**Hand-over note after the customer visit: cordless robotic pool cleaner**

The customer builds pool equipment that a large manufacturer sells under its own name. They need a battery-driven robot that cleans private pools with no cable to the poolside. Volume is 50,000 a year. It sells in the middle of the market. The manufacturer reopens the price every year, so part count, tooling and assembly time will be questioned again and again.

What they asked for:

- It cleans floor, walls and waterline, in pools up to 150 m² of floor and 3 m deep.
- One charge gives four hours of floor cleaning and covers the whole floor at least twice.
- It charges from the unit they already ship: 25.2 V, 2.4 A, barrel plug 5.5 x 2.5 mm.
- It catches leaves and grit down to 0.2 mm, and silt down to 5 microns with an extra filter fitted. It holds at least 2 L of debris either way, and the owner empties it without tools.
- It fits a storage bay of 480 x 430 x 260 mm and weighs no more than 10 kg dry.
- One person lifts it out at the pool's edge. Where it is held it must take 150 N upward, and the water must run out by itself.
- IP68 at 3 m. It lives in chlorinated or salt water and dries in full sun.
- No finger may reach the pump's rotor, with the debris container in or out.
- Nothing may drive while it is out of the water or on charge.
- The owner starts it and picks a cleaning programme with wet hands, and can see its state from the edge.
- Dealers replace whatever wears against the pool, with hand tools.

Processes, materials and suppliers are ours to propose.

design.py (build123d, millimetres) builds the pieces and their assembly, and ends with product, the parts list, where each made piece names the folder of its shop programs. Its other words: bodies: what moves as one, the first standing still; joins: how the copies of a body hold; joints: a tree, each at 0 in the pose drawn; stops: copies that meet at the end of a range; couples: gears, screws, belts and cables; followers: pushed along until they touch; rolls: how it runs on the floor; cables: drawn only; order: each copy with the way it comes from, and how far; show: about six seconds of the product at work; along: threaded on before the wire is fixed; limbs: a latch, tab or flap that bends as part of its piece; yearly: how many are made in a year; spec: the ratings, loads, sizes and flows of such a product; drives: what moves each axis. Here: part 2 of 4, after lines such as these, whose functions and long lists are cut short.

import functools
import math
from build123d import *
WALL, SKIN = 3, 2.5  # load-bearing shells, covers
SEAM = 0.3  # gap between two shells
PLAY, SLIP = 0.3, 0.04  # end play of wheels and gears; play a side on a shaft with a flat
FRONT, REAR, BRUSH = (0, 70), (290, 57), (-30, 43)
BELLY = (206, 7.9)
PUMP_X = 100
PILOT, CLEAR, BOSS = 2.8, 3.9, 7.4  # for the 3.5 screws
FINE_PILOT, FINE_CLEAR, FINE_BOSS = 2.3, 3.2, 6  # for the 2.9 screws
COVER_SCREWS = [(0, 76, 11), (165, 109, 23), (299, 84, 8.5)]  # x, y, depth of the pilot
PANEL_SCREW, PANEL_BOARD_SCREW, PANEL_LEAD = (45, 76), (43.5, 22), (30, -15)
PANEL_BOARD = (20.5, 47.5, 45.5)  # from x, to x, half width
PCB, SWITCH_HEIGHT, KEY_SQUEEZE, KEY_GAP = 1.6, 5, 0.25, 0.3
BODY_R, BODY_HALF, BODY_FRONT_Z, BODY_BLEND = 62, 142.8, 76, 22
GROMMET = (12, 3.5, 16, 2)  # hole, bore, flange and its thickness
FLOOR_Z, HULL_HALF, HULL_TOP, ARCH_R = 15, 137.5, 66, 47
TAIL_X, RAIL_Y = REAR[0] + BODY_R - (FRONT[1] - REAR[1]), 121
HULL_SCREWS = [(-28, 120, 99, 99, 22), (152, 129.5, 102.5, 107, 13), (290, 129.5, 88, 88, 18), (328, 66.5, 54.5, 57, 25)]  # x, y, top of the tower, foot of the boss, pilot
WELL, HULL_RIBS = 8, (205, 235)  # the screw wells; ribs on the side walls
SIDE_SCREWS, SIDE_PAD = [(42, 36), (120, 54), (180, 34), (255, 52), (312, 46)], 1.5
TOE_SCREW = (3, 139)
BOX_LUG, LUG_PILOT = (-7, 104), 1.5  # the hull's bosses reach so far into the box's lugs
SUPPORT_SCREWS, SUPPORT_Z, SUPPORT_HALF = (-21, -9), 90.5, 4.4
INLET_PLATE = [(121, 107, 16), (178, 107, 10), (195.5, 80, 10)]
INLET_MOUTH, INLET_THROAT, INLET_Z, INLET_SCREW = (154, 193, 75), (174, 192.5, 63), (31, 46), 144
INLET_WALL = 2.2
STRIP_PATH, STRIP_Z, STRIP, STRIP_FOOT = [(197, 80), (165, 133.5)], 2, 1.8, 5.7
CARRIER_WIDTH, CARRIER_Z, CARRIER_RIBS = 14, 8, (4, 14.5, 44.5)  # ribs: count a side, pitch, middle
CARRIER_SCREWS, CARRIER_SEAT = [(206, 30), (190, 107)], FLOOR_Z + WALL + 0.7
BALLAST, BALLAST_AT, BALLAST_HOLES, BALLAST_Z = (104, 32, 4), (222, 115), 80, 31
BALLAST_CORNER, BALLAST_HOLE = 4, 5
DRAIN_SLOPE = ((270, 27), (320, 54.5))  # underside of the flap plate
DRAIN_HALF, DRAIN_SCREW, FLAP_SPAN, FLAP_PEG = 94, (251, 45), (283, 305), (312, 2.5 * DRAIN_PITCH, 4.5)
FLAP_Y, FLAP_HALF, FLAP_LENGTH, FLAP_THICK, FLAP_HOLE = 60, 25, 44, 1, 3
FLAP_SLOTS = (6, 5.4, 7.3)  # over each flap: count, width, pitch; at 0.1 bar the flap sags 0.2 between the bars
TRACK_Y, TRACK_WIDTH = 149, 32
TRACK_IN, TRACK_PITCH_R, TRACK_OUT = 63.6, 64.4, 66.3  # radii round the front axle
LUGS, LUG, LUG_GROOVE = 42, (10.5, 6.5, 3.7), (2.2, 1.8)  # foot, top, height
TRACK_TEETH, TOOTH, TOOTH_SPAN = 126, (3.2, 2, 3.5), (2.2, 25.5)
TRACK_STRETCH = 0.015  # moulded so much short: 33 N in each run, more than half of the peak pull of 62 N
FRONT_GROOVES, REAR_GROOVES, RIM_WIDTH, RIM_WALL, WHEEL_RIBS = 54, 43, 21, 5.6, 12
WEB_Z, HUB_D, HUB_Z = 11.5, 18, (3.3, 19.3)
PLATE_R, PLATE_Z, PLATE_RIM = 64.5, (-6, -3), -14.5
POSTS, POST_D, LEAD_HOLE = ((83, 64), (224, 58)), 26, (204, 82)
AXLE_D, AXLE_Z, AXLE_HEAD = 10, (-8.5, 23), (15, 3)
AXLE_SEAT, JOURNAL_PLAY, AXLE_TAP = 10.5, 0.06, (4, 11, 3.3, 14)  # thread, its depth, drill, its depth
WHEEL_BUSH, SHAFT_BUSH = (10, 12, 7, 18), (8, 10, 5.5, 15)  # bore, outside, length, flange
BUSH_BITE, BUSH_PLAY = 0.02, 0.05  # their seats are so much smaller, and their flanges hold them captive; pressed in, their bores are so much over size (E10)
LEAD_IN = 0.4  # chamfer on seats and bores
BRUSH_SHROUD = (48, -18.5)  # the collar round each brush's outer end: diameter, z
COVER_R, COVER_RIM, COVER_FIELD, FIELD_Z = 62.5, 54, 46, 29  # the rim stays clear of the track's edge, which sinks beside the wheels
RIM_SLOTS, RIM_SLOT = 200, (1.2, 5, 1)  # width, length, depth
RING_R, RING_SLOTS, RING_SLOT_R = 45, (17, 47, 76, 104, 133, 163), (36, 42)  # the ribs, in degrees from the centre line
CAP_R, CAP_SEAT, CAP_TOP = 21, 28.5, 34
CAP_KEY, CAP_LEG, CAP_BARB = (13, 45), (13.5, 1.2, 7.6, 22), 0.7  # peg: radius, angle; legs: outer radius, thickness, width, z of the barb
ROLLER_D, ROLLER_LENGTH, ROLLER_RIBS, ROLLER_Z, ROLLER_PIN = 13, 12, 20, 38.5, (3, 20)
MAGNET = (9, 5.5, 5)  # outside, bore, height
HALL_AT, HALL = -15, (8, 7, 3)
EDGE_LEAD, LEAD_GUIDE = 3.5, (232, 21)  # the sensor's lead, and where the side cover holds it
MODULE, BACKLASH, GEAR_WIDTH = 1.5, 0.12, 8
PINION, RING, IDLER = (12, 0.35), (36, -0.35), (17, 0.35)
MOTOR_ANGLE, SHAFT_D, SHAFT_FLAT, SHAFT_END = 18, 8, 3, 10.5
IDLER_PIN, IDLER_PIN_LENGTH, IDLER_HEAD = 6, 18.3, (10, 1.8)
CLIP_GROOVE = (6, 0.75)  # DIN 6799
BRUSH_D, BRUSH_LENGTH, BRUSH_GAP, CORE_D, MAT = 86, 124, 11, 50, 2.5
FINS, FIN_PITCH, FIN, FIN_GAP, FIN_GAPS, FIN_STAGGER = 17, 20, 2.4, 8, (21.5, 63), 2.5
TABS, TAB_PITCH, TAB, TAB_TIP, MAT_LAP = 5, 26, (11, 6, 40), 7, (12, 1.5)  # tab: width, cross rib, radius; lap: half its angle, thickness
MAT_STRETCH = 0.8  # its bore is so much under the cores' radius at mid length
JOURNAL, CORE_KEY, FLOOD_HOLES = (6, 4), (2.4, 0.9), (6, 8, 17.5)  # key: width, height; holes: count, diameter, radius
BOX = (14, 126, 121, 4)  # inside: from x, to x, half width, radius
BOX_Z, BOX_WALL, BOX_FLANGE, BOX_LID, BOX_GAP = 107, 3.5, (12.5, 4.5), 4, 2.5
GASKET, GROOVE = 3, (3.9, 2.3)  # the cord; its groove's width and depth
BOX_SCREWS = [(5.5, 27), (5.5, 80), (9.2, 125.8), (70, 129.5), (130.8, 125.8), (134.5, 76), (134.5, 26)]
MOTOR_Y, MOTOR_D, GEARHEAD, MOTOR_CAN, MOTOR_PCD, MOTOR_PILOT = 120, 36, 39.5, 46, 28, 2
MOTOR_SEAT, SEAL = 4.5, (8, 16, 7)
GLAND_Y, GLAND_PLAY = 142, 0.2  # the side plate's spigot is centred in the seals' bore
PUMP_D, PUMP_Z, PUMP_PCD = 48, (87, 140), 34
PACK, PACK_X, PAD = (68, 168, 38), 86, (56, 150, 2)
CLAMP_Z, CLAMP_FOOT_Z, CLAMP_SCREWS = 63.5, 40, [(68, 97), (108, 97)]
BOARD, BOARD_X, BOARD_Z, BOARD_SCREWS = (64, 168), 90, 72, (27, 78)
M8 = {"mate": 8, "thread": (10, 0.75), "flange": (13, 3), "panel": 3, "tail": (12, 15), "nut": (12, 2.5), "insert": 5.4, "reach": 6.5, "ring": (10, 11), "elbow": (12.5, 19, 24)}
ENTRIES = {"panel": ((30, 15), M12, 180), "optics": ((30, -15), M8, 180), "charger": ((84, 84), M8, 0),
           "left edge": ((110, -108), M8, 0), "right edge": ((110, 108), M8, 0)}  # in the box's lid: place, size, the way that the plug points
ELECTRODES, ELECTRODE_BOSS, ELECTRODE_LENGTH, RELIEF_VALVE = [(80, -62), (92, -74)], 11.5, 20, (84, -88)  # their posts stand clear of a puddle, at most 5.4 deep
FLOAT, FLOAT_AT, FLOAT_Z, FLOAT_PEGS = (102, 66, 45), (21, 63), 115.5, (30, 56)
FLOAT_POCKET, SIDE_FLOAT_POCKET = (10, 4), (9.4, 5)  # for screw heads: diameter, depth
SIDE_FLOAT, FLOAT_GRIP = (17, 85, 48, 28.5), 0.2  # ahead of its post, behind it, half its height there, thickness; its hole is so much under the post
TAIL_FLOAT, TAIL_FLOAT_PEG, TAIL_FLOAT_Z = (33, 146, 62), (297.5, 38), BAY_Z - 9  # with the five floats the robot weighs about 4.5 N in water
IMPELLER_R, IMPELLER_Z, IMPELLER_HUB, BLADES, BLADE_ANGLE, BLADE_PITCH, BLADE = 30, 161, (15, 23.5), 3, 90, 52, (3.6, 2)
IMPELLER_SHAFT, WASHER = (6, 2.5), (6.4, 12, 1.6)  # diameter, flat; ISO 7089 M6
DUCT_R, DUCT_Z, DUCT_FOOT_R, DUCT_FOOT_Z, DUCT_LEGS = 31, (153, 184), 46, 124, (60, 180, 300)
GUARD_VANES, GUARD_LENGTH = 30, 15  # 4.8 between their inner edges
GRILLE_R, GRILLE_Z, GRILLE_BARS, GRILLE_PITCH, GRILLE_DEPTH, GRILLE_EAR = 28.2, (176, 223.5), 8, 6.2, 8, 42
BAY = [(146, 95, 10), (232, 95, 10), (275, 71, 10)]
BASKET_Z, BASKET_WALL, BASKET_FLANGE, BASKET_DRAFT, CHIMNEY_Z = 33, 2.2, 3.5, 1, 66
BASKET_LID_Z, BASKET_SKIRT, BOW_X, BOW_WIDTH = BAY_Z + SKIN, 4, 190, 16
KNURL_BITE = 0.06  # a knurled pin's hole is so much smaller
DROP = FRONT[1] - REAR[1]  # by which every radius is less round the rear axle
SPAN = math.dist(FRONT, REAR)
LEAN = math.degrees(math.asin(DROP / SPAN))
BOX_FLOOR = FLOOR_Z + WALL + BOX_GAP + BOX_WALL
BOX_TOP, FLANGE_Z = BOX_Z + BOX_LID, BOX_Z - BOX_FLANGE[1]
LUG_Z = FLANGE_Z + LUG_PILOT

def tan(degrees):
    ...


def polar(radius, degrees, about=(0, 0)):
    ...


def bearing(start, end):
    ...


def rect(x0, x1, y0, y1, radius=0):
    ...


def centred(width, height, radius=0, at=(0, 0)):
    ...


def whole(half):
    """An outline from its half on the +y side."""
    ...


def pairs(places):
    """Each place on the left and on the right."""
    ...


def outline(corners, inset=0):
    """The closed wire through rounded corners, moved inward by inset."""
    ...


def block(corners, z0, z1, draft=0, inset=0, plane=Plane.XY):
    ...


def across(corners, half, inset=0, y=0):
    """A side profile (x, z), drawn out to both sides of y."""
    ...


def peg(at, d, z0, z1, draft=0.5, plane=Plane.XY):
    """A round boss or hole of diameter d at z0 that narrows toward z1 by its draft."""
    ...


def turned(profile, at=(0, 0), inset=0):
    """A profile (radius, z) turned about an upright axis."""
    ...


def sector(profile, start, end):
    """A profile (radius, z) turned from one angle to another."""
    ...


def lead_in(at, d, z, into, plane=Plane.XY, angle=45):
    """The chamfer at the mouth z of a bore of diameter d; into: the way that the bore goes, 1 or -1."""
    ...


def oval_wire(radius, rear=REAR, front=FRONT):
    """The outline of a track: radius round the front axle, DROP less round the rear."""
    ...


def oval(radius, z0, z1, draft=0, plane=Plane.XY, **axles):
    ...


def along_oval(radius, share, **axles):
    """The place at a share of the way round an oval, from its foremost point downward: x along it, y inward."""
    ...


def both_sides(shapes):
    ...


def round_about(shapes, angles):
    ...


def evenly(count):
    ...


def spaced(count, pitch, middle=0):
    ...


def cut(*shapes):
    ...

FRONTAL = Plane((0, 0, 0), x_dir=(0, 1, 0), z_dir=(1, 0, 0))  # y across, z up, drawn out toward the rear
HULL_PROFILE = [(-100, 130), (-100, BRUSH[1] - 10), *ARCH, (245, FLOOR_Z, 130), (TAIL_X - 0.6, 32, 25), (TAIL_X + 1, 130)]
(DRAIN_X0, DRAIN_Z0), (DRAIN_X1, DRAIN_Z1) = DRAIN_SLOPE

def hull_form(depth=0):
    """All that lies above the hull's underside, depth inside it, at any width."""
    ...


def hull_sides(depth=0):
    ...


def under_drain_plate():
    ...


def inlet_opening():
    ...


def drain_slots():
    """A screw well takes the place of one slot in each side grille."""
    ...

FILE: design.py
def tower(place, more=0):
    """A hollow post whose screw is reached from below."""
    return peg(place, WELL + 2 * SKIN + more, place[2], FLOOR_Z - 5, -0.5)


def well(place):
    return peg(place, WELL, place[2] - WALL, 0, -0.5)


def ballast_screws():
    """x, y, and the pilot's end above the belly."""
    return pairs([(BALLAST_AT[0] + side * BALLAST_HOLES / 2, BALLAST_AT[1], floor) for side, floor in ((-1, 2.5), (1, 6))])


def make_lower_hull():
    outer, x, y = hull_form(), *TOE_SCREW
    fence = block(rect(DRAIN_X0 - 12, 360, -DRAIN_HALF, DRAIN_HALF, 3), DRAIN_Z1, 10, -0.5) - block(rect(DRAIN_X0 - 12, 360, -DRAIN_HALF, DRAIN_HALF, 3), DRAIN_Z1 + 1, 10, 0.5, 1.6)
    standing = [*(tower(s) for s in pairs(HULL_SCREWS)), *(peg(s, WELL + 2 * WALL, HULL_TOP - 1, 12, -0.5) for s in pairs(HULL_SCREWS[1:3])), fence & under_drain_plate(),
                *(peg(s, BOSS, LUG_Z, 60, -0.5) for s in pairs([BOX_LUG])),
                *(peg(s, BOSS, BALLAST_Z, 12, -0.5) for s in ballast_screws()), *(peg(s, BOSS, DRAIN_Z0, 12, -0.5) for s in pairs([DRAIN_SCREW])),
                *(peg(s, 8, CARRIER_SEAT, 12, -1) for s in pairs(CARRIER_SCREWS)), peg((INLET_SCREW, 0), BOSS, 30, 12, -0.5),
                *(block(centred(7, 2.2, 0, s), drain_height(s[0]) - FLAP_PEG[2] - SEAM, 12, -0.5) for s in flap_pegs()),  # keep the flaps on their pegs
                *(block(rect(40, 120, y - 1, y + 1), FLOOR_Z + WALL + BOX_GAP, 12, -1) for y in spaced(4, 64)),
                *(block(rect(203, 240, y - 1, y + 1), BASKET_Z - 4, 12, -1) for y in (-76, -12, 12, 76)), *(block(centred(2, 11, 0, s), HULL_TOP - 4, 12, -0.5) for s in pairs([(x, HULL_HALF) for x in HULL_RIBS]))]
    toe = FRONT[1] - BODY_R + SKIN
    cheek = block(rect(x - 4.2, 22, -HULL_HALF, WALL - HULL_HALF), 84, FLOOR_Z + 4, 0.5) - hull_form(WALL / 2)
    keeper = block(centred(2.8, 2.8, 0, (BELLY[0], ROLLER_PIN[1] / 2 - 1.8)), FLOOR_Z + 1, BELLY[1] + ROLLER_PIN[0] / 2, 1)  # backs the belly roller's pin
    outside = [cheek, keeper, block(rect(x - 4.2, x + 4.2, -y - 3.7, 4 - y), toe + 14, toe, 0.5), *(peg(s, BOSS + 0.4, HULL_HALF - 1.5, TRACK_Y + PLATE_Z[0], 1, Plane.XZ) for s in SIDE_SCREWS)]
    with BuildPart() as hull:
        add(outer & hull_sides())
        cut((hull_form(WALL) & hull_sides(WALL)).cut(*standing))
        cut(across([(305, REAR[1] - SEAM), (360, REAR[1] - SEAM), (360, 140), (290, 140), (290, 110), (305, 110)], 150), block(rect(296, 310, -150, 150), HULL_TOP, 140) - tower(HULL_SCREWS[2]) - tower(pairs(HULL_SCREWS)[4]))
        cut(block(rect(-130, -45, -150, 150), 0, 140) - oval(BODY_R - WALL - SEAM, -160, 160, plane=Plane.XZ))
        add(both_sides(outside))
        cut(block(inlet_opening(), FLOOR_Z, FLOOR_Z + 10), *drain_slots())
        cut(*(well(s) for s in pairs(HULL_SCREWS)), *(peg(s, CLEAR, s[2] - 4, s[2] + 1, 0) for s in pairs(HULL_SCREWS)))
        cut(*(peg(s, PILOT + 0.1, LUG_Z, 90) for s in pairs([BOX_LUG])), *(peg(s, PILOT, BALLAST_Z, FLOOR_Z + s[2]) for s in ballast_screws()),
            *(peg(s, PILOT, DRAIN_Z0, FLOOR_Z + 4) for s in pairs([DRAIN_SCREW])), peg((INLET_SCREW, 0), PILOT, FLOOR_Z + 5, 30),
            *(peg(s, FINE_CLEAR, FLOOR_Z - 1, FLOOR_Z + 5, 0) for s in pairs(CARRIER_SCREWS)), *(peg((s, 0), CLEAR, SUPPORT_Z - 1, SUPPORT_Z + 4, 0) for s in SUPPORT_SCREWS),
            *(peg(s, PILOT, toe, toe + 12) for s in pairs([TOE_SCREW])), *hull_side_holes())
    return hull.part


def hull_side_holes():
    return both_sides([peg(s, PILOT, TRACK_Y + PLATE_Z[0], HULL_HALF - WALL - 1, 0.5, Plane.XZ) for s in SIDE_SCREWS])


def inlet_form(wall=0):
    """The way from the mouth in the belly up into the basket, wall outside it."""
    mouth, throat = (rect(x0, x1, -half, half, 1) for x0, x1, half in (INLET_MOUTH, INLET_THROAT))
    knee = INLET_Z[0] + 0.6 * wall
    rows = [(FLOOR_Z + wall, mouth, 0), (knee, throat, 0), (INLET_Z[1], throat, (INLET_Z[1] - knee) * tan(1))]
    return Solid.make_loft([Plane.XY.offset(z) * outline(size, less - wall) for z, size, less in rows], ruled=True)


def make_inlet_surround():
    with BuildPart() as inlet:
        add([block(whole(INLET_PLATE), FLOOR_Z, FLOOR_Z + INLET_WALL), inlet_form(INLET_WALL), peg((INLET_SCREW, 0), 12.2, FLOOR_Z + 1, FLOOR_Z + 5.5, 2)])
        cut(inlet_form(), peg((INLET_SCREW, 0), 7.8, FLOOR_Z, FLOOR_Z + 3.2, 2), peg((INLET_SCREW, 0), CLEAR, FLOOR_Z, FLOOR_Z + 6, 0))
    return inlet.part


def strip_band(start, end, less=0):
    """A band that follows the belly strip, from start to end behind its front."""
    (x0, y0), (x1, y1) = STRIP_PATH
    x1, y1 = x1 + less * (x0 - x1) / (y1 - y0), y1 - less
    return [(x1 + start, y1), (x0 + start, y0, 25), (x0 + start, -y0, 25), (x1 + start, -y1), (x1 + end, -y1), (x0 + end, -y0, 25), (x0 + end, y0, 25), (x1 + end, y1)]


def roller_window(more=0):
    return block(centred(ROLLER_D + 2.4, ROLLER_LENGTH + 2 * PLAY + 0.2, 0, (BELLY[0] - 0.2, 0)), FLOOR_Z + 1, 4, 0.6, -more)


def make_belly_strip():
    """A blade with a foot, whose bead hooks into the carrier."""
    with BuildPart() as strip:
        add([block(strip_band(0, STRIP), FLOOR_Z, STRIP_Z, 1), block(strip_band(0, STRIP_FOOT), FLOOR_Z, FLOOR_Z - 1.5)])
        add(block(strip_band(STRIP_FOOT - 1.5, STRIP_FOOT, 3), FLOOR_Z - 1.5, FLOOR_Z - 3.5) - block(centred(40, 28, 0, (BELLY[0], 0)), 0, 20))
        cut(roller_window() & block(strip_band(STRIP, 30), 0, 20))
    return strip.part


def make_strip_carrier():
    """A channel that clamps the belly strip to the hull and carries the belly roller."""
    front, back, pin, length = STRIP + 0.1, STRIP + CARRIER_WIDTH, *ROLLER_PIN
    seat = [(BELLY[0] + side * (pin / 2 + more), *rest) for side, more, *rest in ((-1, 0.02, BELLY[1] - pin / 2, pin / 2), (1, 0.02, BELLY[1] - pin / 2, pin / 2), (1, 0.16, 20), (-1, 0.16, 20))]
    cradles = [block(rect(BELLY[0] - 3.4, BELLY[0] + 3.4, side * start, side * 12.2, 1), CARRIER_Z + 1, z, 1) for side in (-1, 1) for start, z in ((5, FLOOR_Z), (6.5, BELLY[1] - 3.5))]
    with BuildPart() as carrier:
        add([block(strip_band(front, back), FLOOR_Z, CARRIER_Z, 1), block(centred(4, 17.4, 1.5, (BELLY[0] + ROLLER_D / 2 + 1, 0)), FLOOR_Z, CARRIER_Z, 1)])
        cut(block(strip_band(front + 2.2, back - 2.2, 2), FLOOR_Z, CARRIER_Z + 2, 1))
        add(both_sides([block(rect(STRIP_PATH[0][0] + front + 0.5, STRIP_PATH[0][0] + back / 2 + 1, y - 0.6, y + 0.6), CARRIER_Z, CARRIER_Z - 0.8, 3) for y in spaced(*CARRIER_RIBS)]))
        add([*cradles, *(peg(s, FINE_BOSS - 0.6, FLOOR_Z, CARRIER_Z + 1, -0.5) for s in pairs(CARRIER_SCREWS))])
        cut(block(strip_band(-1, STRIP_FOOT + 0.1, -1), FLOOR_Z - 1.25, FLOOR_Z + 1))
        cut(roller_window(), across(seat, length) & block(centred(10, length + 0.3, 0, (BELLY[0], 0)), 5, 20, -0.6))
        cut(*(peg(s, FINE_PILOT, FLOOR_Z, CARRIER_Z + 0.7) for s in pairs(CARRIER_SCREWS)))
    return carrier.part


def drain_height(x):
    return DRAIN_Z0 + (x - DRAIN_X0) * (DRAIN_Z1 - DRAIN_Z0) / (DRAIN_X1 - DRAIN_X0)


def flap_pegs():
    return [(FLAP_PEG[0], y + side * FLAP_PEG[1]) for y in spaced(3, FLAP_Y) for side in (-1, 1)]


def make_drain_plate():
    """Parts the drain grilles from the suction room; three flaps hang under its grids."""
    start, end, (slots, width, pitch) = DRAIN_SCREW[0] - 6, TAIL_X - WALL - 1, FLAP_SLOTS
    profile = [(start, DRAIN_Z0), (DRAIN_X0, DRAIN_Z0), (DRAIN_X1, DRAIN_Z1), (end, DRAIN_Z1), (end, DRAIN_Z1 + SKIN), (DRAIN_X1 - 0.7, DRAIN_Z1 + SKIN), (DRAIN_X0 - 0.7, DRAIN_Z0 + SKIN), (start, DRAIN_Z0 + SKIN)]
    with BuildPart() as plate:
        add(across(profile, DRAIN_HALF + 1))
        add([peg(s, 3.3, drain_height(s[0]) + 1.2, drain_height(s[0]) - FLAP_PEG[2], 1) for s in flap_pegs()])
        cut(*(block(rect(*FLAP_SPAN, y - width / 2, y + width / 2, 1.5), DRAIN_Z0, DRAIN_Z1) for middle in spaced(3, FLAP_Y) for y in spaced(slots, pitch, middle)))
        cut(*(peg(s, CLEAR + 0.4, DRAIN_Z0 - 1, DRAIN_Z1 + 4, 0) for s in pairs([DRAIN_SCREW, HULL_SCREWS[3]])))
    return plate.part


FLAP_TILT = bearing(*DRAIN_SLOPE)
DRAIN_FLAP, DRAIN_FLAP_HOLES = rect(6 - FLAP_LENGTH, 6, -FLAP_HALF, FLAP_HALF, 4), pairs([(-0.3, FLAP_PEG[1])])


def make_drain_flap():
    """Suction holds it against its grid; the water's weight opens it when the robot is lifted."""
    with BuildPart() as flap:
        with BuildSketch():
            add(Face(outline(DRAIN_FLAP)))
            with Locations(DRAIN_FLAP_HOLES):
                Circle(FLAP_HOLE / 2, mode=Mode.SUBTRACT)
        extrude(amount=FLAP_THICK)
    return flap.part


def make_ballast():
    with BuildPart() as ballast:
        with BuildSketch():
            RectangleRounded(*BALLAST[:2], BALLAST_CORNER)
            with GridLocations(BALLAST_HOLES, 0, 2, 1):
                Circle(BALLAST_HOLE / 2, mode=Mode.SUBTRACT)
        extrude(amount=BALLAST[2])
    return ballast.part


# Running gear


def involute(angle):
    return math.tan(angle) - angle


PRESSURE = math.radians(20)


def gear_outline(teeth, shift):
    """Involute teeth, each flank as two arcs; one is centred on +x."""
    pitch = MODULE * teeth / 2
    base, tip, root = pitch * math.cos(PRESSURE), pitch + MODULE * (1 + shift), pitch - MODULE * (1.25 - shift)
    start = max(base, root + 0.2)
    half = lambda r: math.degrees((math.pi / 2 + 2 * shift * math.tan(PRESSURE) - BACKLASH / MODULE) / teeth + involute(PRESSURE) - involute(math.acos(base / r)))
    flanks = lambda points: [Edge.make_three_point_arc(*points[k : k + 3]) for k in (0, 2)]
    radii, edges = [start + (tip - start) * f for f in (0, 0.12, 0.35, 0.65, 1)], []
    for a in evenly(teeth):
        rising, falling = [polar(r, a - half(r)) for r in radii], [polar(r, a + half(r)) for r in reversed(radii)]
        feet = [polar(root, a - half(start) - 1), polar(root, a + half(start) + 1), polar(root, a + 360 / teeth - half(start) - 1)]
        edges += [Edge.make_line(feet[0], rising[0]), *flanks(rising), Edge.make_line(rising[-1], falling[0]), *flanks(falling), Edge.make_line(falling[-1], feet[1]), Edge.make_line(*feet[1:])]
    return Face(Wire(edges))


def centre_distance(first, second):
    teeth, angle = first[0] + second[0], PRESSURE
    wanted = involute(PRESSURE) + 2 * math.tan(PRESSURE) * (first[1] + second[1]) / teeth
    for _ in range(8):
        angle -= (involute(angle) - wanted) / math.tan(angle) ** 2
    return MODULE * teeth / 2 * math.cos(PRESSURE) / math.cos(angle)


def meshing(at, turn, gear, other_at, other):
    """The angle at which a tooth of the other gear stands."""
    way = bearing(at, other_at)
    return way + 180 + ((way - turn) * gear[0] / 360 + 0.5) * 360 / other[0]


MOTOR = polar(centre_distance(RING, PINION), MOTOR_ANGLE, FRONT)
TO_IDLER, TO_BRUSH, IDLER_TO_BRUSH = centre_distance(RING, IDLER), math.dist(FRONT, BRUSH), centre_distance(IDLER, PINION)
IDLER_AT = polar(TO_IDLER, bearing(FRONT, BRUSH) - math.degrees(math.acos((TO_IDLER**2 + TO_BRUSH**2 - IDLER_TO_BRUSH**2) / (2 * TO_IDLER * TO_BRUSH))), FRONT)
WHEEL_TURN = 180 - LEAN  # a groove and a tooth stand on the track's centre line
PINION_TURN = meshing(FRONT, WHEEL_TURN, RING, MOTOR, PINION)
IDLER_TURN = meshing(FRONT, WHEEL_TURN, RING, IDLER_AT, IDLER)
BRUSH_TURN = meshing(IDLER_AT, IDLER_TURN, IDLER, BRUSH, PINION) % (360 / PINION[0])
CENTRE_LINE = dict(front=(0, 0), rear=(SPAN, 0))  # track and side cover are drawn along it, so one piece fits both sides


def d_bore(z0, z1, draft=0.0, more=0.0, shaft=(SHAFT_D, SHAFT_FLAT)):
    """The hole for a shaft with a flat toward +x; it widens toward z1 by its draft."""
    d, flat = shaft
    return peg((0, 0), d + 2 * (SLIP + more), z0, z1, -draft) & block(rect(-6, flat + SLIP + more, -6, 6), z0, z1, -draft)


def make_pinion():
    """Sintered steel, which bears the 73 MPa on the shaft's flat at peak torque; on the motor shafts and on the brush shafts."""
    with BuildPart() as pinion:
        extrude(gear_outline(*PINION), GEAR_WIDTH, dir=(0, 0, 1))
        cut(d_bore(0, GEAR_WIDTH), d_bore(LEAD_IN, 0, 45, 0.2))
    return pinion.part


def make_idler():
    with BuildPart() as idler:
        extrude(gear_outline(*IDLER), GEAR_WIDTH, dir=(0, 0, 1))
        cut(turned([(5.6, GEAR_WIDTH), (5.8, 3), (8.6, 3), (8.8, GEAR_WIDTH)]), peg((0, 0), IDLER_PIN + 0.25, 0, GEAR_WIDTH, 0), lead_in((0, 0), IDLER_PIN + 0.25, GEAR_WIDTH, -1))
    return idler.part


def wheel_disc(radius, grooves, web):
    """Hub, web, ribs and a rim with grooves for the track's teeth; web gives the corners of its two faces near the hub."""
    bore, hub, rim, (low, high), (foot, top, height) = (WHEEL_BUSH[1] - BUSH_BITE) / 2, HUB_D / 2, radius - RIM_WALL, HUB_Z, TOOTH
    profile = [(bore, low + 0.4), (bore + 0.4, low), (hub - 0.15, low), *web[0], (rim, WEB_Z), (rim + 0.15, 0), (radius, 0), (radius - 0.22, RIM_WIDTH), (rim + 0.15, RIM_WIDTH), (rim, WEB_Z + WALL),
               *web[1], (hub - 0.15, high), (bore + 0.4, high), (bore, high - 0.4)]
    groove = [(radius + 0.5, -foot / 2 - 0.7), (radius + 0.5, foot / 2 + 0.7), (radius - height - 0.45, top / 2 + 0.4), (radius - height - 0.45, -top / 2 - 0.4)]
    with BuildPart() as wheel:
        add(turned(profile))
        add(round_about([block(rect(hub - 1, rim + 1, -1, 1), WEB_Z, high - 0.5, 1)], [a + 5 for a in evenly(WHEEL_RIBS)]))
        cut(*round_about([block(groove, RIM_WIDTH, TOOTH_SPAN[0] - 0.2, 0.5)], evenly(grooves)))
    return wheel.part


def make_drive_wheel():
    """The ring gear lies in the dish of its inner side."""
    hub, back = HUB_D / 2, GEAR_WIDTH + 0.5
    ring = Solid.extrude(Pos(0, 0, back) * gear_outline(*RING), (0, 0, -GEAR_WIDTH)) - peg((0, 0), 43.4, back - GEAR_WIDTH, back, 1)
    with BuildPart() as wheel:
        add(wheel_disc(TRACK_IN - 0.03, FRONT_GROOVES, ([(hub, back), (29.1, back), (29.2, WEB_Z)], [(26.3, WEB_Z + WALL), (26.2, WEB_Z), (hub, WEB_Z)])))
        add(ring)
    return wheel.part


def make_rear_wheel():
    hub = HUB_D / 2
    with BuildPart() as wheel:
        add(wheel_disc(TRACK_IN - DROP - 0.03, REAR_GROOVES, ([(hub, WEB_Z)], [(hub, WEB_Z + WALL)])))
    return wheel.part


def track_loop(span):
    """The belt round two wheels that stand span apart."""
    (foot, top, height), (width, depth), outer, inner, axles = LUG, LUG_GROOVE, TRACK_PITCH_R - TRACK_OUT, TRACK_PITCH_R - TRACK_IN, dict(front=(0, 0), rear=(span, 0))
    profile = [(-foot / 2 - 0.4, outer + 0.6), (-top / 2, outer - height), (-width / 2, outer - height), (-0.5, outer - height + depth), (0.5, outer - height + depth), (width / 2, outer - height), (top / 2, outer - height), (foot / 2 + 0.4, outer + 0.6)]
    ends = [(0, 0), (outer, 0), (outer - height - 0.5, 1.6), (outer - height - 0.5, TRACK_WIDTH - 1.6), (outer, TRACK_WIDTH), (0, TRACK_WIDTH)]
    lug = block(profile, 0, TRACK_WIDTH) & block(ends, -10, 10, plane=FRONTAL)
    tooth = block([(-TOOTH[0] / 2 - 0.1, inner - 0.4), (TOOTH[0] / 2 + 0.1, inner - 0.4), (TOOTH[1] / 2, inner + TOOTH[2]), (-TOOTH[1] / 2, inner + TOOTH[2])], *TOOTH_SPAN)
    with BuildPart() as track:
        add(oval(TRACK_OUT, 0, TRACK_WIDTH, **axles) - oval(TRACK_IN, 0, TRACK_WIDTH, **axles))
        add([*(along_oval(TRACK_PITCH_R, k / LUGS, **axles) * lug for k in range(LUGS)), *(along_oval(TRACK_PITCH_R, k / TRACK_TEETH, **axles) * tooth for k in range(TRACK_TEETH))])
    return track.part


def make_track():
    """An endless belt with grooved lugs outside and teeth inside, as it lies stretched on its wheels."""
    return track_loop(SPAN)


def free_track():
    """The track as moulded."""
    return track_loop(SPAN - TRACK_STRETCH * oval_wire(TRACK_PITCH_R).length / 2)


def plate_rib(radius, wall, z):
    return oval(radius, PLATE_Z[0], z, 0.5) - oval(radius - wall, PLATE_Z[0], z, -0.5)


THRUST_Z = -1 - PLAY - 2 * (SHAFT_BUSH[2] - 1)  # the seat of the brush shaft's inner bush

def make_left_side_plate():
    """Carries the axles, the idler and the outer ends of the motor and brush shafts, and shuts the body's side. Its spigot in the box's gland centres it on the motor."""
    inner, outer = PLATE_Z
    lip_z, (x, y), toe, seat = HULL_HALF + SEAM - TRACK_Y, TOE_SCREW, FRONT[1] - BODY_R, SHAFT_BUSH[1] - BUSH_BITE
    upper = [(-80, BODY_FRONT_Z - SEAM), (20, BODY_FRONT_Z - SEAM), (300, 40), (360, 40), (360, 150), (-80, 150)]
    lower = [(-80, BODY_FRONT_Z - SEAM), (-80, 0), (301, 0), (301, 30), (0, 30), (0, BODY_FRONT_Z - SEAM)]
    wall, spigot = HULL_HALF + 0.12 - TRACK_Y, MOTOR_Y + MOTOR_PILOT + 2 * SEAL[2] + 0.5 - TRACK_Y
    hull = block([(0, wall - HULL_TOP * tan(0.6)), (HULL_TOP, wall), (150, wall), (150, -30), (0, -30)], -150, 400, plane=FRONTAL)
    band = block(HULL_PROFILE, inner, lip_z - 1, 0.5) - block(HULL_PROFILE, inner, lip_z - 1, -0.5, 2) - hull  # follows the hull's edge, and closes on its wall
    shroud = peg(BRUSH, BRUSH_SHROUD[0], inner, BRUSH_SHROUD[1], 1) - peg(BRUSH, BRUSH_SHROUD[0] - 2 * SKIN, inner, BRUSH_SHROUD[1], -1)
    with BuildPart() as plate:
        add(oval(PLATE_R, inner, outer, 1))
        add([plate_rib(BODY_R, SKIN, PLATE_RIM) & block(lower, inner, PLATE_RIM - 1, 0.5), shroud])
        add([plate_rib(BODY_R - WALL - SEAM, 2.2, lip_z) & block(upper, inner, lip_z - 1, 0.5), band & oval(BODY_R - WALL - 1, inner, lip_z - 2, 0.5)])
        add([block(rect(c - 3, c + 3, toe + 1, FLOOR_Z - 1), inner, PLATE_RIM + 1, 1) - block(rect(c - 1.4, c + 1.4, toe + SKIN, FLOOR_Z), inner, PLATE_RIM, -1) for c in spaced(7, 44, 157)])
        add([peg(a, 18, inner, z, 1) for a in (FRONT, REAR) for z in (AXLE_Z[0], HUB_Z[0] - 1 - PLAY)])
        add([peg(IDLER_AT, 12, inner, z, 1) for z in (inner - 4, -PLAY)] + [peg(a, 16, outer, -1 - PLAY, 1) for a in (MOTOR, BRUSH)])
        add([peg(BRUSH, 16, inner, THRUST_Z, 1), peg(MOTOR, SEAL[1] - GLAND_PLAY, inner, spigot + 1, 0), peg(MOTOR, SEAL[1] - GLAND_PLAY, spigot + 1, spigot, 30)])
        add([*(peg(p, POST_D, outer, FIELD_Z - SKIN, 1.5) for p in POSTS), *(peg(s, 9, outer, outer + SIDE_PAD, 1) for s in SIDE_SCREWS)])
        cut(*(peg(p, POST_D - 2 * SKIN, inner, FIELD_Z - 2 * SKIN, 1.5) for p in POSTS))
        cut(*(peg(a, AXLE_D - KNURL_BITE, AXLE_Z[0] - 3, 5, 0) for a in (FRONT, REAR)), *(peg(a, 22, AXLE_Z[0], lip_z - 1, -1) for a in (FRONT, REAR)), peg(IDLER_AT, IDLER_PIN - KNURL_BITE, inner - 5, 0, 0))
        cut(peg(BRUSH, seat, THRUST_Z, 0, 0), peg(MOTOR, seat, inner, 0, 0), peg(MOTOR, seat + 1, inner, spigot, -1))
        cut(*(lead_in(a, AXLE_D - KNURL_BITE, AXLE_Z[0], 1, angle=30) for a in (FRONT, REAR)), *(lead_in(a, seat, -1 - PLAY, -1) for a in (MOTOR, BRUSH)), lead_in(BRUSH, seat, THRUST_Z, 1), lead_in(IDLER_AT, IDLER_PIN - KNURL_BITE, -PLAY, -1))
        cut(*(peg(s, CLEAR + 0.6, inner, outer + SIDE_PAD, 0) for s in SIDE_SCREWS), peg(LEAD_HOLE, GROMMET[0], inner, outer, 0))
        cut(across([(x - CLEAR / 2, PLATE_RIM - 1), (x + CLEAR / 2, PLATE_RIM - 1), (x + CLEAR / 2, y - TRACK_Y + CLEAR / 2, 1.9), (x - CLEAR / 2, y - TRACK_Y + CLEAR / 2, 1.9)], 3, y=toe + 1.5))
    return plate.part


def make_right_side_plate():
    with BuildPart() as plate:
        add(make_left_side_plate())
        mirror(about=Plane.XY, mode=Mode.REPLACE)
    return plate.part


def side_cover_form(depth=0):
    """All that lies behind the side cover's face, depth under it."""
    dish = Solid.make_loft([Plane.XY.offset(z - depth) * oval_wire(r, **CENTRE_LINE) for z, r in ((TRACK_WIDTH, COVER_RIM), (FIELD_Z, COVER_FIELD))], ruled=True)
    boss = [(33.8, CAP_TOP - 1.5), (33, CAP_TOP), (30, CAP_TOP), (CAP_R, CAP_TOP - 1.8), (-8, CAP_TOP - 1.8)]
    ring = [(RING_R + 0.3, 10), (RING_R, CAP_TOP - 1.5, 0.8), *boss, (-8, 10)]
    small = [(30.6, 10), (30, CAP_TOP, 1), (26.5, CAP_TOP), (CAP_R, CAP_TOP - 1.8), (-8, CAP_TOP - 1.8), (-8, 10)]
    seat = [(-8, AXLE_Z[1] + 2), (7.9, AXLE_Z[1] + 2), (8, CAP_SEAT), (CAP_R + 0.2, CAP_SEAT), (CAP_R + 0.4, 45), (-8, 45)]
    spun = lambda profile, inset, at: Pos(*at) * Solid.revolve(Plane.XZ * (Face(outline(profile, inset)) & Face(outline(rect(0, 60, 0, 60)))).face(), 360, Axis.Z)
    with BuildPart() as form:
        add(oval(COVER_R - 0.8 * depth + 0.2, 12, TRACK_WIDTH - depth, 0.6, **CENTRE_LINE))
        cut(dish)
        add([spun(ring, depth, CENTRE_LINE["front"]), spun(small, depth, CENTRE_LINE["rear"])])
        cut(*(spun(seat, -0.8 * depth, a) for a in CENTRE_LINE.values()))
    return form.part


def ring_slots():
    ribs = [*RING_SLOTS, *(360 - a for a in reversed(RING_SLOTS)), 360 + RING_SLOTS[0]]
    return [sector(rect(*RING_SLOT_R, FIELD_Z, CAP_TOP), a + 2.5, b - 2.5) for a, b in zip(ribs, ribs[1:])]


def cap_keys():
    """One hole for a left cap's peg, one for a right cap's."""
    radius, angle = CAP_KEY
    return [polar(radius, turn, a) for a in CENTRE_LINE.values() for turn in (angle + LEAN, angle + 180 - LEAN)]


def at_cap_legs(profile, more):
    """A profile (radius, z) turned through each leg of the two hub caps, and more degrees both ways."""
    r, thick, width, _ = CAP_LEG
    half = math.degrees(math.asin(width / 2 / (r - thick))) + more
    return [Pos(*a) * sector(profile, turn - half, turn + half) for a in CENTRE_LINE.values() for turn in (90, 270)]


def make_side_cover():
    width, length, depth = RIM_SLOT
    slot = block(centred(width, length), TRACK_WIDTH - depth, TRACK_WIDTH + 1)
    (leg, thick, _, catch), floor, sensor = CAP_LEG, CAP_SEAT - 2, centred(*HALL[:2], 1, (SPAN + HALL_AT, 0))
    nest = block(sensor, floor, floor - HALL[2], 0, -1.2).cut(block(sensor, floor, floor - HALL[2], 0, 0.03), block(centred(8, EDGE_LEAD, 0, (SPAN + HALL_AT - 4, 0)), floor, floor - HALL[2]))  # grips the Hall sensor
    skirt = oval(COVER_R + 1, FIELD_Z - SKIN - 0.5, 10, **CENTRE_LINE) - oval(COVER_RIM, FIELD_Z, 10, **CENTRE_LINE)
    with BuildPart() as cover:
        add(side_cover_form())
        cut(side_cover_form(SKIN), skirt, block(rect(-70, 360, -70, 70), 0, AXLE_Z[1] - 0.5))
        add([peg(a, 15, AXLE_Z[1] + 1, HUB_Z[1] + 1 + PLAY, 1) for a in CENTRE_LINE.values()])
        add(both_sides([block(centred(8, 1.6, 0, (LEAD_GUIDE[0], y)), FIELD_Z - 1, AXLE_Z[1] - 0.5, 1) for y in spaced(2, EDGE_LEAD + 1.5, LEAD_GUIDE[1])]))  # the sensor's lead is pushed between these
        add([nest, *at_cap_legs([(leg + 0.1, catch), (leg + 1.9, catch), (leg + 2, floor), (leg + 0.1, floor)], LEAN + 2)])
        cut(*at_cap_legs([(leg - thick - CAP_BARB - 0.3, catch), (leg + 0.1, catch), (leg + 0.2, CAP_SEAT - 0.7), (leg + 0.9, CAP_SEAT), (leg - thick - CAP_BARB - 0.3, CAP_SEAT)], LEAN + 3))
        cut(*(s for a in CENTRE_LINE.values() for s in (peg(a, AXLE_D + 0.1, AXLE_Z[1], 15, -0.5), peg(a, 4.5, 15, 30, 0))), *(peg(k, 3.2, 24, 30, 0) for k in cap_keys()))
        cut(*ring_slots(), *(along_oval((COVER_R + COVER_RIM) / 2, k / RIM_SLOTS, **CENTRE_LINE) * slot for k in range(RIM_SLOTS)))
    return cover.part


def roller_pin_hole():
    d, face = ROLLER_PIN[0] - KNURL_BITE, ROLLER_LENGTH / 2 + PLAY + 3.4
    return [peg((0, ROLLER_Z), d, -12, 12, 0, Plane.XZ), lead_in((0, ROLLER_Z), d, -face, 1, Plane.XZ)]


def make_hub_cap():
    """A dished cap with a fork for the guide roller. It clips over the hub screw by two legs, and is prised off with its roller; its peg keeps the fork upright."""
    floor, gap, (r, thick, width, catch) = CAP_SEAT + SKIN, ROLLER_LENGTH / 2 + PLAY, CAP_LEG
    profile = [(0, CAP_SEAT), (CAP_R, CAP_SEAT), (CAP_R - 0.2, CAP_TOP - 1.6), (19, CAP_TOP - 1), (15, floor), (0, floor)]
    ear = across([(-9, floor - 1), (9, floor - 1), (2.6, ROLLER_Z + 4, 4), (-2.6, ROLLER_Z + 4, 4)], 2, y=gap + 1.7) & block(centred(30, 3.4, 0, (0, gap + 1.7)), floor - 1, 50, 0.5)
    gussets = [block([(gap + 2, floor - 1), (gap + 6.2, floor - 1), (gap + 5.4, ROLLER_Z + 1.5, 1.2), (gap + 2, ROLLER_Z + 1.5)], x - 0.8, x + 0.8, plane=FRONTAL) & block(centred(1.6, 40, 0, (x, 0)), floor - 1, 50, 0.6) for x in (-3, 3)]
    leg = sector([(r - thick, CAP_SEAT), (r, CAP_SEAT), (r, catch), (r + CAP_BARB, catch - 0.5), (r + CAP_BARB, catch - 0.8), (r - 0.3, catch - 2.3), (r - thick + 0.1, catch - 2.3)], 60, 120) & block(centred(width, 40), 15, 30)
    with BuildPart() as cap:
        add([turned(profile), *both_sides([ear, *gussets, leg]), peg(polar(*CAP_KEY), 3, CAP_SEAT, CAP_SEAT - 2)])
        cut(*roller_pin_hole())
    return cap.part


def make_roller():
    """A ribbed barrel with a pocket for a ring magnet."""
    half, r, (outside, bore, height) = ROLLER_LENGTH / 2, ROLLER_D / 2, MAGNET
    hole, pocket = ROLLER_PIN[0] / 2 + 0.12, outside / 2 - 0.11
    with BuildPart() as roller:
        add(turned([(hole, -half), (r - 0.8, -half), (r, 0.8 - half), (r, half - 0.8), (r - 0.8, half), (pocket, half), (pocket, half - height - 0.5), (bore / 2, half - height - 0.5), (bore / 2, half), (hole, half)]))
        cut(*round_about([block([(r - 0.5, -0.25), (r + 0.2, -0.7), (r + 0.2, 0.7), (r - 0.5, 0.25)], -half, half)], [a + 180 / ROLLER_RIBS for a in evenly(ROLLER_RIBS)]))
    return roller.part


def headed_pin(d, length, head):
    """Shank from z = 0 to length, head below."""
    return turned([(0, -head[1]), (head[0] / 2, -head[1], 0.5), (head[0] / 2, 0, 0.3), (d / 2, 0), (d / 2, length - 0.5), (d / 2 - 0.5, length), (0, length)])


def make_axle():
    """Knurled under the head, pressed through the side plate, tapped for the hub screw."""
    length, (d, depth, drill, deep) = AXLE_Z[1] - AXLE_Z[0], AXLE_TAP
    with BuildPart() as axle:
        add(headed_pin(AXLE_D, length, AXLE_HEAD))
        cut(turned(rect((AXLE_D - JOURNAL_PLAY) / 2, AXLE_D, AXLE_SEAT, length)))
        cut(turned([(0, length), (d / 2, length), (d / 2, length - depth), (drill / 2, length - depth), (drill / 2, length - deep), (0, length - deep - drill / 2 / tan(59))]))
    return axle.part


def make_idler_pin():
    """Knurled at the tip and pressed into the side plate."""
    with BuildPart() as pin:
        add(headed_pin(IDLER_PIN, IDLER_PIN_LENGTH, IDLER_HEAD))
    return pin.part


# Brush


def make_brush_mat():
    """Rows of fins, parted by two helical gaps, and a row of tabs on a lap. It is drawn free: the cores stretch it, and their keys drive it."""
    (lap, flap), (width, rib, top), (key, high), half = MAT_LAP, TAB, CORE_KEY, BRUSH_LENGTH / 2
    waist, outer, tip = CORE_D / 2 - MAT_STRETCH, CORE_D / 2 + MAT, BRUSH_D / 2
    mouth, root, neck = waist + half * tan(0.5), outer - 0.5, outer + flap - 0.2
    fin = [(root, -FIN / 2), (tip, -FIN / 2 + 0.15, 0.6), (tip, FIN / 2 - 0.15, 0.6), (root, FIN / 2)]
    tab = across(whole([(neck, width / 2), (neck + 1, width / 2), (top, TAB_TIP / 2)]), FIN / 2) + block(whole([(neck, rib / 2), (neck + 2, rib / 2), (top - 1, FIN / 2)]), -1, 1)
    with BuildPart() as mat:
        add(turned([(mouth, 0), (outer, 0), (outer, BRUSH_LENGTH), (mouth, BRUSH_LENGTH), (waist, half)]))
        add(sector(rect(root, outer + flap, 0, BRUSH_LENGTH), 270 - lap, 270 + FIN_PITCH))
        add(round_about([Pos(0, 0, z) * tab for z in spaced(TABS, TAB_PITCH, half)], [270]))
        for k in range(FINS):
            first, second = (g + k * FIN_STAGGER for g in FIN_GAPS)
            spans = ((0, first - FIN_GAP / 2), (first + FIN_GAP / 2, second - FIN_GAP / 2), (second + FIN_GAP / 2, BRUSH_LENGTH))
            add(round_about([block(fin, *span) for span in spans], [270 - FIN_PITCH * (k + 1)]))
        cut(*round_about([block(rect(waist - 1, CORE_D / 2 + high + 0.2, -key / 2 - 0.1, key / 2 + 0.1), 0, BRUSH_LENGTH)], (0, 180)))
    return mat.part


def make_brush_core():
    """Half a roller: a cup with a hub for the shaft's flat, two keys for the mat, and holes that flood and drain it."""
    r, length, hub, (width, height), (holes, d, circle) = CORE_D / 2, BRUSH_LENGTH / 2, SHAFT_D / 2 + WALL, CORE_KEY, FLOOD_HOLES
    key = across([(r - 1, 1.5), (r + height - 0.5, 1.5), (r + height + 0.1, length), (r - 1, length)], width) & block(centred(2 * CORE_D, width), length, 0, 0.5)
    with BuildPart() as core:
        add(turned([(0, 0), (r - 0.3, 0, 1), (r + 0.3, length), (r - 1.7, length), (r - 2.8, SKIN), (hub + 0.1, SKIN), (hub - 0.1, 14), (0, 14)]))
        add([*round_about([block(rect(hub - 1, r - 2, -0.8, 0.8), 1, 12, 0.5)], evenly(holes)), *round_about([key], (0, 180))])
        cut(d_bore(0, 14, 0.55), *(peg(polar(circle, a + 180 / holes), d, SKIN, 0, 1) for a in evenly(holes)))
    return core.part


SHAFT_START = BRUSH_GAP / 2 - 0.5 - JOURNAL[1]  # from the robot's middle
CORES_END, GEAR_SEAT = BRUSH_GAP / 2 + BRUSH_LENGTH - SHAFT_START, TRACK_Y - SHAFT_START  # along the shaft
CLIP_SEATS = (THRUST_Z - 1 - PLAY - CLIP_GROOVE[1], GEAR_WIDTH + 0.05)  # from the gear's seat: the clips behind the inner bush and outside the gear


def clip_groove(z):
    return turned(rect(CLIP_GROOVE[0] / 2, SHAFT_D, z, z + CLIP_GROOVE[1]))


def make_brush_shaft():
    """From the centre support outward: journal, a flat for the cores, a groove for the thrust clip, the seat in the side plate, a flat and a clip groove for the gear."""
    neck, r, journal, length = (JOURNAL[0] - SLIP) / 2, (SHAFT_D - SLIP) / 2, JOURNAL[1], GEAR_SEAT + SHAFT_END
    with BuildPart() as shaft:
        add(turned([(0, 0), (neck - 0.4, 0), (neck, 0.4), (neck, journal), (r - 0.5, journal), (r, journal + 0.5), (r, length - 0.4), (r - 0.4, length), (0, length)]))
        cut(block(rect(SHAFT_FLAT, 5, -5, 5), 0, CORES_END), block(rect(SHAFT_FLAT, 5, -5, 5), GEAR_SEAT, length), *(clip_groove(GEAR_SEAT + z) for z in CLIP_SEATS))
    return shaft.part


def make_brush_support():
    """Hangs from the hull's arch between the two brushes; drawn flat about the brush axis."""
    (x0, x1), top = (x - BRUSH[0] for x in SUPPORT_SCREWS), SUPPORT_Z - BRUSH[1]
    head = rect(x0 - 5.5, x1 + 5.5, top - 12, top, 1)
    with BuildPart() as support:
        for side in (-1, 1):
            add([peg((0, 0), CORE_D + 4, 0, side * 1.4, 2), block([(-12, 22), (25, 5), (x1 + 5, top - 11), (x0 - 5, top - 4)], 0, side * 1.4, 2), peg((0, 0), 12, 0, side * (SHAFT_START + JOURNAL[1] - 0.2), 1)])
            add(turned([(CORE_D / 2 - 0.4, 0), (CORE_D / 2 + 2, 0), (CORE_D / 2 + 1.9, side * SUPPORT_HALF), (CORE_D / 2 - 0.3, side * SUPPORT_HALF)]))
            add([block(centred(BOSS, 12, 0, (x, top - 6)), 0, side * BOSS / 2, 1) for x in (x0, x1)] + [block(head, 0, side * 1.4, 2)])
        cut(peg((0, 0), JOURNAL[0] + 0.25, -6, 6, 0), *(peg((x, 0), PILOT, -top, 11 - top, 0.5, Plane.XZ) for x in (x0, x1)))
    return support.part


# Sealed box, pump and basket

BOX_PLAN = rect(BOX[0], BOX[1], -BOX[2], BOX[2], BOX[3])
DOME_Z = PUMP_Z[1] + BOX_LID
DUCT_FEET = [polar(DUCT_FOOT_R, a, (PUMP_X, 0)) for a in DUCT_LEGS]
MOTOR_SCREWS = [polar(MOTOR_PCD / 2, a + 45, MOTOR) for a in evenly(4)]
PUMP_SCREWS = [polar(PUMP_PCD / 2, a + 45, (PUMP_X, 0)) for a in evenly(4)]
BOARD_HOLES = pairs([(side * BOARD_SCREWS[0], BOARD_SCREWS[1]) for side in (-1, 1)])


def tub_form(depth=0):
    """The tub's outside, depth under it; its front clears the hull's arch."""
    return block(BOX_PLAN, BOX_Z, BOX_FLOOR - BOX_WALL + depth, 1, depth - BOX_WALL) & across(HULL_PROFILE, 140, WALL + 1 + depth)


def tub_side_holes():
    bore = peg(MOTOR, SEAL[1], MOTOR_Y - 0.5, GLAND_Y + 1, 0, Plane.XZ) + lead_in(MOTOR, SEAL[1], GLAND_Y, -1, Plane.XZ, 15)
    return both_sides([bore, *(peg(s, 3.2, MOTOR_Y - 0.5, MOTOR_Y + MOTOR_SEAT + 1, 0, Plane.XZ) for s in MOTOR_SCREWS)])


def make_box_tub():
    x, z, r = *MOTOR, MOTOR_D / 2
    pad = block([(MOTOR_Y + 0.3, z + r), (MOTOR_Y - 0.47, 15), (BOX[2] + 1, 15), (BOX[2] + 1, z + r)], x - r - 3, x + r, plane=FRONTAL)
    seats = both_sides([pad, *(peg(s, 6, -MOTOR_Y, -BOX[2] - 1, 0, Plane.XZ) for s in MOTOR_SCREWS)])
    standing = [*(peg(s, BOSS, CLAMP_FOOT_Z, 15, -0.5) for s in pairs(CLAMP_SCREWS)), *(block(centred(1.8, 120, 0, (PACK_X + side * (PACK[0] / 2 + 1.2), 0)), BOX_FLOOR + 8, 15, -0.5) for side in (-1, 1))]
    lugs = [block(centred(34, 11, 3.5, (HULL_SCREWS[1][0] - 11.5, HULL_SCREWS[1][1] - 0.5)), BOX_Z, FLANGE_Z, 1) - block(BOX_PLAN, 90, 110, 0, -6), block(centred(16, 12, 5, (BOX_LUG[0] + 2, BOX_LUG[1])), BOX_Z, FLANGE_Z, 1)]
    glands = both_sides([peg(MOTOR, MOTOR_D + 1, BOX[2] - 1, MOTOR_Y + MOTOR_SEAT, 2, Plane.XZ), peg(MOTOR, SEAL[1] + 5.8, MOTOR_Y + MOTOR_SEAT, GLAND_Y, 0.6, Plane.XZ)])
    with BuildPart() as tub:
        add([tub_form(), block(BOX_PLAN, BOX_Z, FLANGE_Z, 1, -BOX_FLANGE[0]), *both_sides(lugs), *glands, *(peg(s, 7, FLANGE_Z, BOX_Z - 12.5, 1) for s in pairs(BOX_SCREWS))])
        cut(tub_form(BOX_WALL).cut(*seats, *standing))
        cut(block(BOX_PLAN, BOX_Z, BOX_Z - GROOVE[1], 2, -1.2 - GROOVE[0]) - block(BOX_PLAN, BOX_Z, BOX_Z - GROOVE[1], -2, -1.2), *tub_side_holes())
        cut(*(peg(s, PILOT, BOX_Z, BOX_Z - 10.5) for s in pairs(BOX_SCREWS)), *(peg(s, PILOT, CLAMP_FOOT_Z, BOX_FLOOR) for s in pairs(CLAMP_SCREWS)),
            *(peg(s, CLEAR + 0.4, BOX_Z, FLANGE_Z, -0.5) for s in pairs([BOX_LUG, HULL_SCREWS[1]])), *(block(centred(BOSS + 0.15, BOSS + 1, BOSS / 2, s), FLANGE_Z, LUG_Z, 1) for s in pairs([BOX_LUG])))
    return tub.part


def make_box_gasket():
    """A round cord, drawn free: the lid squeezes it by a quarter."""
    line = Pos(0, 0, GASKET / 2) * outline(BOX_PLAN, -1.2 - GROOVE[0] / 2)
    with BuildPart() as gasket:
        add(Solid.sweep(Face(Wire.make_circle(GASKET / 2, Plane(line.position_at(0), z_dir=line.tangent_at(0)))), line))
    return gasket.part


def float_pegs():
    return pairs([(x, FLOAT_AT[1]) for x in FLOAT_PEGS])


def make_box_lid():
    r, gland = PUMP_D / 2 + 0.6, PUMP_Z[1] + MOTOR_PILOT + 2 * SEAL[2] + 1.5
    ports = [*((s, size) for s, size, _ in ENTRIES.values()), (RELIEF_VALVE, M8)]
    with BuildPart() as lid:
        add(block(BOX_PLAN, BOX_Z, BOX_TOP, 1, -BOX_FLANGE[0]))
        add([turned([(0, BOX_Z), (r + 3.6, BOX_Z), (r + 3, DOME_Z, 3), (0, DOME_Z)], (PUMP_X, 0)), peg((PUMP_X, 0), SEAL[1] + 6.4, DOME_Z, gland, 1)])
        add([*(peg(s, BOSS, DUCT_FOOT_Z, BOX_TOP, -0.5) for s in DUCT_FEET), *(peg(s, 8, BOX_TOP, BOX_TOP + ELECTRODE_BOSS, 1) for s in ELECTRODES), *(peg(s, 4.4, BOX_TOP, FLOAT_Z + 14, 0.5) for s in float_pegs())])
        add(both_sides([block(rect(BOX[0], FLOAT_AT[0] + FLOAT[0] / 2, y - 1, y + 1), BOX_TOP, FLOAT_Z, 1) for y in spaced(2, 44, FLOAT_AT[1])]))
        cut(peg((PUMP_X, 0), 2 * r + 1.1, BOX_Z, PUMP_Z[1], 1), peg((PUMP_X, 0), SEAL[1], PUMP_Z[1], gland, 0), lead_in((PUMP_X, 0), SEAL[1], gland, -1, angle=15), *(peg(s, 3.2, PUMP_Z[1], DOME_Z, 0) for s in PUMP_SCREWS))
        cut(*(peg(s, CLEAR + 0.2, BOX_Z, BOX_TOP, 1) for s in pairs(BOX_SCREWS)), *(peg(s, PILOT, DUCT_FOOT_Z, BOX_TOP) for s in DUCT_FEET),
            *(peg(s, 3.2, BOX_Z, BOX_TOP + ELECTRODE_BOSS, 0) for s in ELECTRODES))
        cut(*(peg(s, size["thread"][0] + 0.2, BOX_Z, BOX_TOP, 0) for s, size in ports), *(peg(s, 18, BOX_Z, BOX_TOP - M8["panel"], 2) for s, size in ports if size is M8))
    return lid.part


def make_battery_clamp():
    """A bridge that holds the pack down and carries the main board."""
    half, top, foot, end = PACK[1] / 2 + 0.5, CLAMP_Z + SKIN, CLAMP_FOOT_Z + SKIN, CLAMP_SCREWS[0][1] + 6
    profile = [(half, CLAMP_Z), (half + 0.8, CLAMP_FOOT_Z), (end, CLAMP_FOOT_Z), (end, foot), (half + 3.2, foot, 1), (half + 2.4, top, 2)]
    x0, x1 = BOARD_X - BOARD[0] / 2, BOARD_X + BOARD[0] / 2
    posts = [(BOARD_X + x, y) for x, y in BOARD_HOLES]
    with BuildPart() as clamp:
        add(block([*profile, *((-y, *rest) for y, *rest in reversed(profile))], x0, x1, plane=FRONTAL) & block(rect(x0, x1, -end, end, 4), CLAMP_FOOT_Z, BOARD_Z, 0.5))
        add([*(peg(s, FINE_BOSS, BOARD_Z, top, -1) for s in posts), *(block(centred(1.6, 150, 0, (x, 0)), top, top + 3, 1) for x in spaced(2, 34, BOARD_X))])
        add([peg((x, 0), 3, BOARD_Z, top, -1) for x in spaced(2, 34, BOARD_X)])  # props under the middle of the board
        cut(*(peg(s, FINE_PILOT, BOARD_Z, CLAMP_Z) for s in posts), *(peg(s, CLEAR + 0.2, CLAMP_FOOT_Z, foot, 0) for s in pairs(CLAMP_SCREWS)))
    return clamp.part


def make_battery_pad():
    """Drawn free: the clamp squeezes it by a quarter."""
    with BuildPart() as pad:
        add(block(centred(*PAD[:2], 4), 0, PAD[2]))
    return pad.part


def make_main_board():
    with BuildPart() as board:
        with BuildSketch():
            RectangleRounded(*BOARD, 2)
            with Locations(BOARD_HOLES):
                Circle(FINE_CLEAR / 2, mode=Mode.SUBTRACT)
        extrude(amount=PCB)
    return board.part


def make_panel_board():
    with BuildPart() as board:
        add(block(rect(PANEL_BOARD[0], PANEL_BOARD[1], -PANEL_BOARD[2], PANEL_BOARD[2], 3), 0, PCB))
        cut(*(peg(s, FINE_CLEAR, 0, PCB, 0) for s in pairs([PANEL_BOARD_SCREW])))
    return board.part


def foam_block(size, holes, pockets=()):
    with BuildPart() as foam:
        add(block(centred(*size[:2], 14), 0, size[2], 2))
        fillet(foam.edges().group_by(Axis.Z)[-1], 4)
        cut(*(peg(s, 4.2, 0, 15) for s in holes), *(peg(s, FLOAT_POCKET[0], size[2], size[2] - FLOAT_POCKET[1], 2) for s in pockets))
    return foam.part


def make_float():
    """Closed-cell foam, one each side of the pump's way in; its pockets clear the screws under the deck."""
    screws = [(x - FLOAT_AT[0], y - FLOAT_AT[1]) for x, y, *_ in (COVER_SCREWS[0], PANEL_SCREW)]
    return foam_block(FLOAT, [(x - FLOAT_AT[0], 0) for x in FLOAT_PEGS], pairs(screws))


def make_side_float():
    """Closed-cell foam inside the track's loop, pushed onto the side plate's front post; a pocket over a side screw keeps it from turning."""
    (ahead, behind, half, thick), (d, depth), post, screw = SIDE_FLOAT, SIDE_FLOAT_POCKET, POSTS[0], SIDE_SCREWS[1]
    key = polar(math.dist(post, screw), bearing(post, screw) + LEAN)
    with BuildPart() as foam:
        add(block(whole([(x, half - x * tan(LEAN), 14) for x in (-ahead, behind)]), 0, thick, 2))
        fillet(foam.edges().group_by(Axis.Z)[-1], 2)
        cut(peg((0, 0), POST_D - FLOAT_GRIP, 0, thick, 1.5), *(peg(s, d, 0, depth, 2) for s in pairs([key])))
    return foam.part


def make_tail_float():
    """Closed-cell foam under the deck behind the basket; it keeps the robot level."""
    return foam_block(TAIL_FLOAT, pairs([(0, TAIL_FLOAT_PEG[1])]))


def blade_height(angle):
    return 2.8 + BLADE_PITCH * angle / 360


def along_blade(section):
    return Solid.make_loft([Rot(0, 0, a) * (Plane.XZ * outline(section(blade_height(a)))) for a in spaced(7, BLADE_ANGLE / 6, BLADE_ANGLE / 2)])


def under_blades():
    return round_about([along_blade(lambda z: rect(IMPELLER_HUB[0] / 2 - 2, IMPELLER_R + 4, -5, z))], evenly(BLADES))


def make_impeller():
    """A right-handed propeller of three blades on a hub with a flat, clamped between two washers; it turns clockwise, seen from above."""
    (d, length), (root, tip) = IMPELLER_HUB, BLADE
    blade = along_blade(lambda z: [(d / 2 - 1, z - root / 2), (IMPELLER_R, z - tip / 2), (IMPELLER_R, z + tip / 2), (d / 2 - 1, z + root / 2)])
    sleeve = peg((0, 0), d + 2, -1, length, 0) - peg((0, 0), d - 0.5, length + 1, -2, 0.6)
    with BuildPart() as impeller:
        add(peg((0, 0), d, 0, length, 0.6))
        cut(*(sleeve & under for under in under_blades()))  # under the blades the hub's draft runs the other way
        add(round_about([blade], evenly(BLADES)))
        cut(*(d_bore(length / 2, end, 0.55, -0.02, IMPELLER_SHAFT) for end in (0, length)), d_bore(LEAD_IN, 0, 45, 0.08, IMPELLER_SHAFT))  # the bore centres it at mid height, the washers square it
    return impeller.part


def make_pump_duct():
    """A bell-mouthed ring round the impeller, on three legs; vanes between and behind them keep fingers out."""
    r, (low, high) = DUCT_R, DUCT_Z
    wall = [(r, high), (r + 0.3, low + 7, 10), (r + 7.4, low), (r + 10, low), (r + 10, low + 1), (r + SKIN + 0.3, low + 8.2, 7.5), (r + SKIN - 0.2, high)]
    strut = across([(r + 7.6, low + 0.5), (r + 10.2, low + 0.5), (r + 10.5, DUCT_FOOT_Z), (r + 7.9, DUCT_FOOT_Z)], 6) & block(rect(r, 60, -5.5, 5.5), low + 1, DUCT_FOOT_Z, 0.5)
    leg = strut + block(rect(r + 9, DUCT_FOOT_R + 5, -5, 5, 0.5), DUCT_FOOT_Z, DUCT_FOOT_Z + WALL)
    vane = across([(r + 1.5, low + 7), (r + 9.8, low + 0.6), (r + 9.6, low - GUARD_LENGTH), (r + 2, low - GUARD_LENGTH)], 2) & block(rect(r, 60, -1.3, 1.3), low + 8, low - GUARD_LENGTH, 0.6)
    with BuildPart() as duct:
        add([turned(wall), *round_about([leg], DUCT_LEGS), *round_about([vane], [DUCT_LEGS[0] + a for a in evenly(GUARD_VANES)])])
        cut(*(peg(polar(DUCT_FOOT_R, a), CLEAR, DUCT_FOOT_Z, DUCT_FOOT_Z + WALL, 0) for a in DUCT_LEGS))
    return duct.part


def grille_bore():
    r, seat, (low, high) = DUCT_R, DUCT_Z[1] + SEAM, GRILLE_Z
    return [(r + 3.1, low), (r + 3, seat), (r, seat), (r - 0.3, 196), (GRILLE_R - 1.7, 212), (GRILLE_R - 1.9, high - GRILLE_DEPTH), (GRILLE_R - 1.75, high)]


def make_outlet_grille():
    r, seat, (low, high) = DUCT_R, DUCT_Z[1] + SEAM, GRILLE_Z
    outside = [(GRILLE_R, high), (GRILLE_R + 0.4, 212.3), (r + 1.9, 196.3), (r + 2.2, seat + 2), (r + 5, seat + 2), (r + 5.2, low)]
    bars = [block(centred(1.7, 60, 0, (x, 0)), high - GRILLE_DEPTH, high, 2) & peg((0, 0), 2 * GRILLE_R - 1, high - GRILLE_DEPTH - 1, high + 1, 0) for x in spaced(GRILLE_BARS, GRILLE_PITCH)]
    with BuildPart() as grille:
        add([turned([*grille_bore(), *outside]), *bars, *both_sides([block(rect(-5, 5, r + 3.6, GRILLE_EAR + 5, 1), low, low + SKIN)])])
        cut(*(peg(s, FINE_CLEAR + 0.2, low, low + SKIN, 0) for s in pairs([(0, GRILLE_EAR)])))
    return grille.part


def basket_form(depth=0):
    return block(whole(BAY), BASKET_LID_Z, BASKET_Z + depth, BASKET_DRAFT, 0.5 + depth)
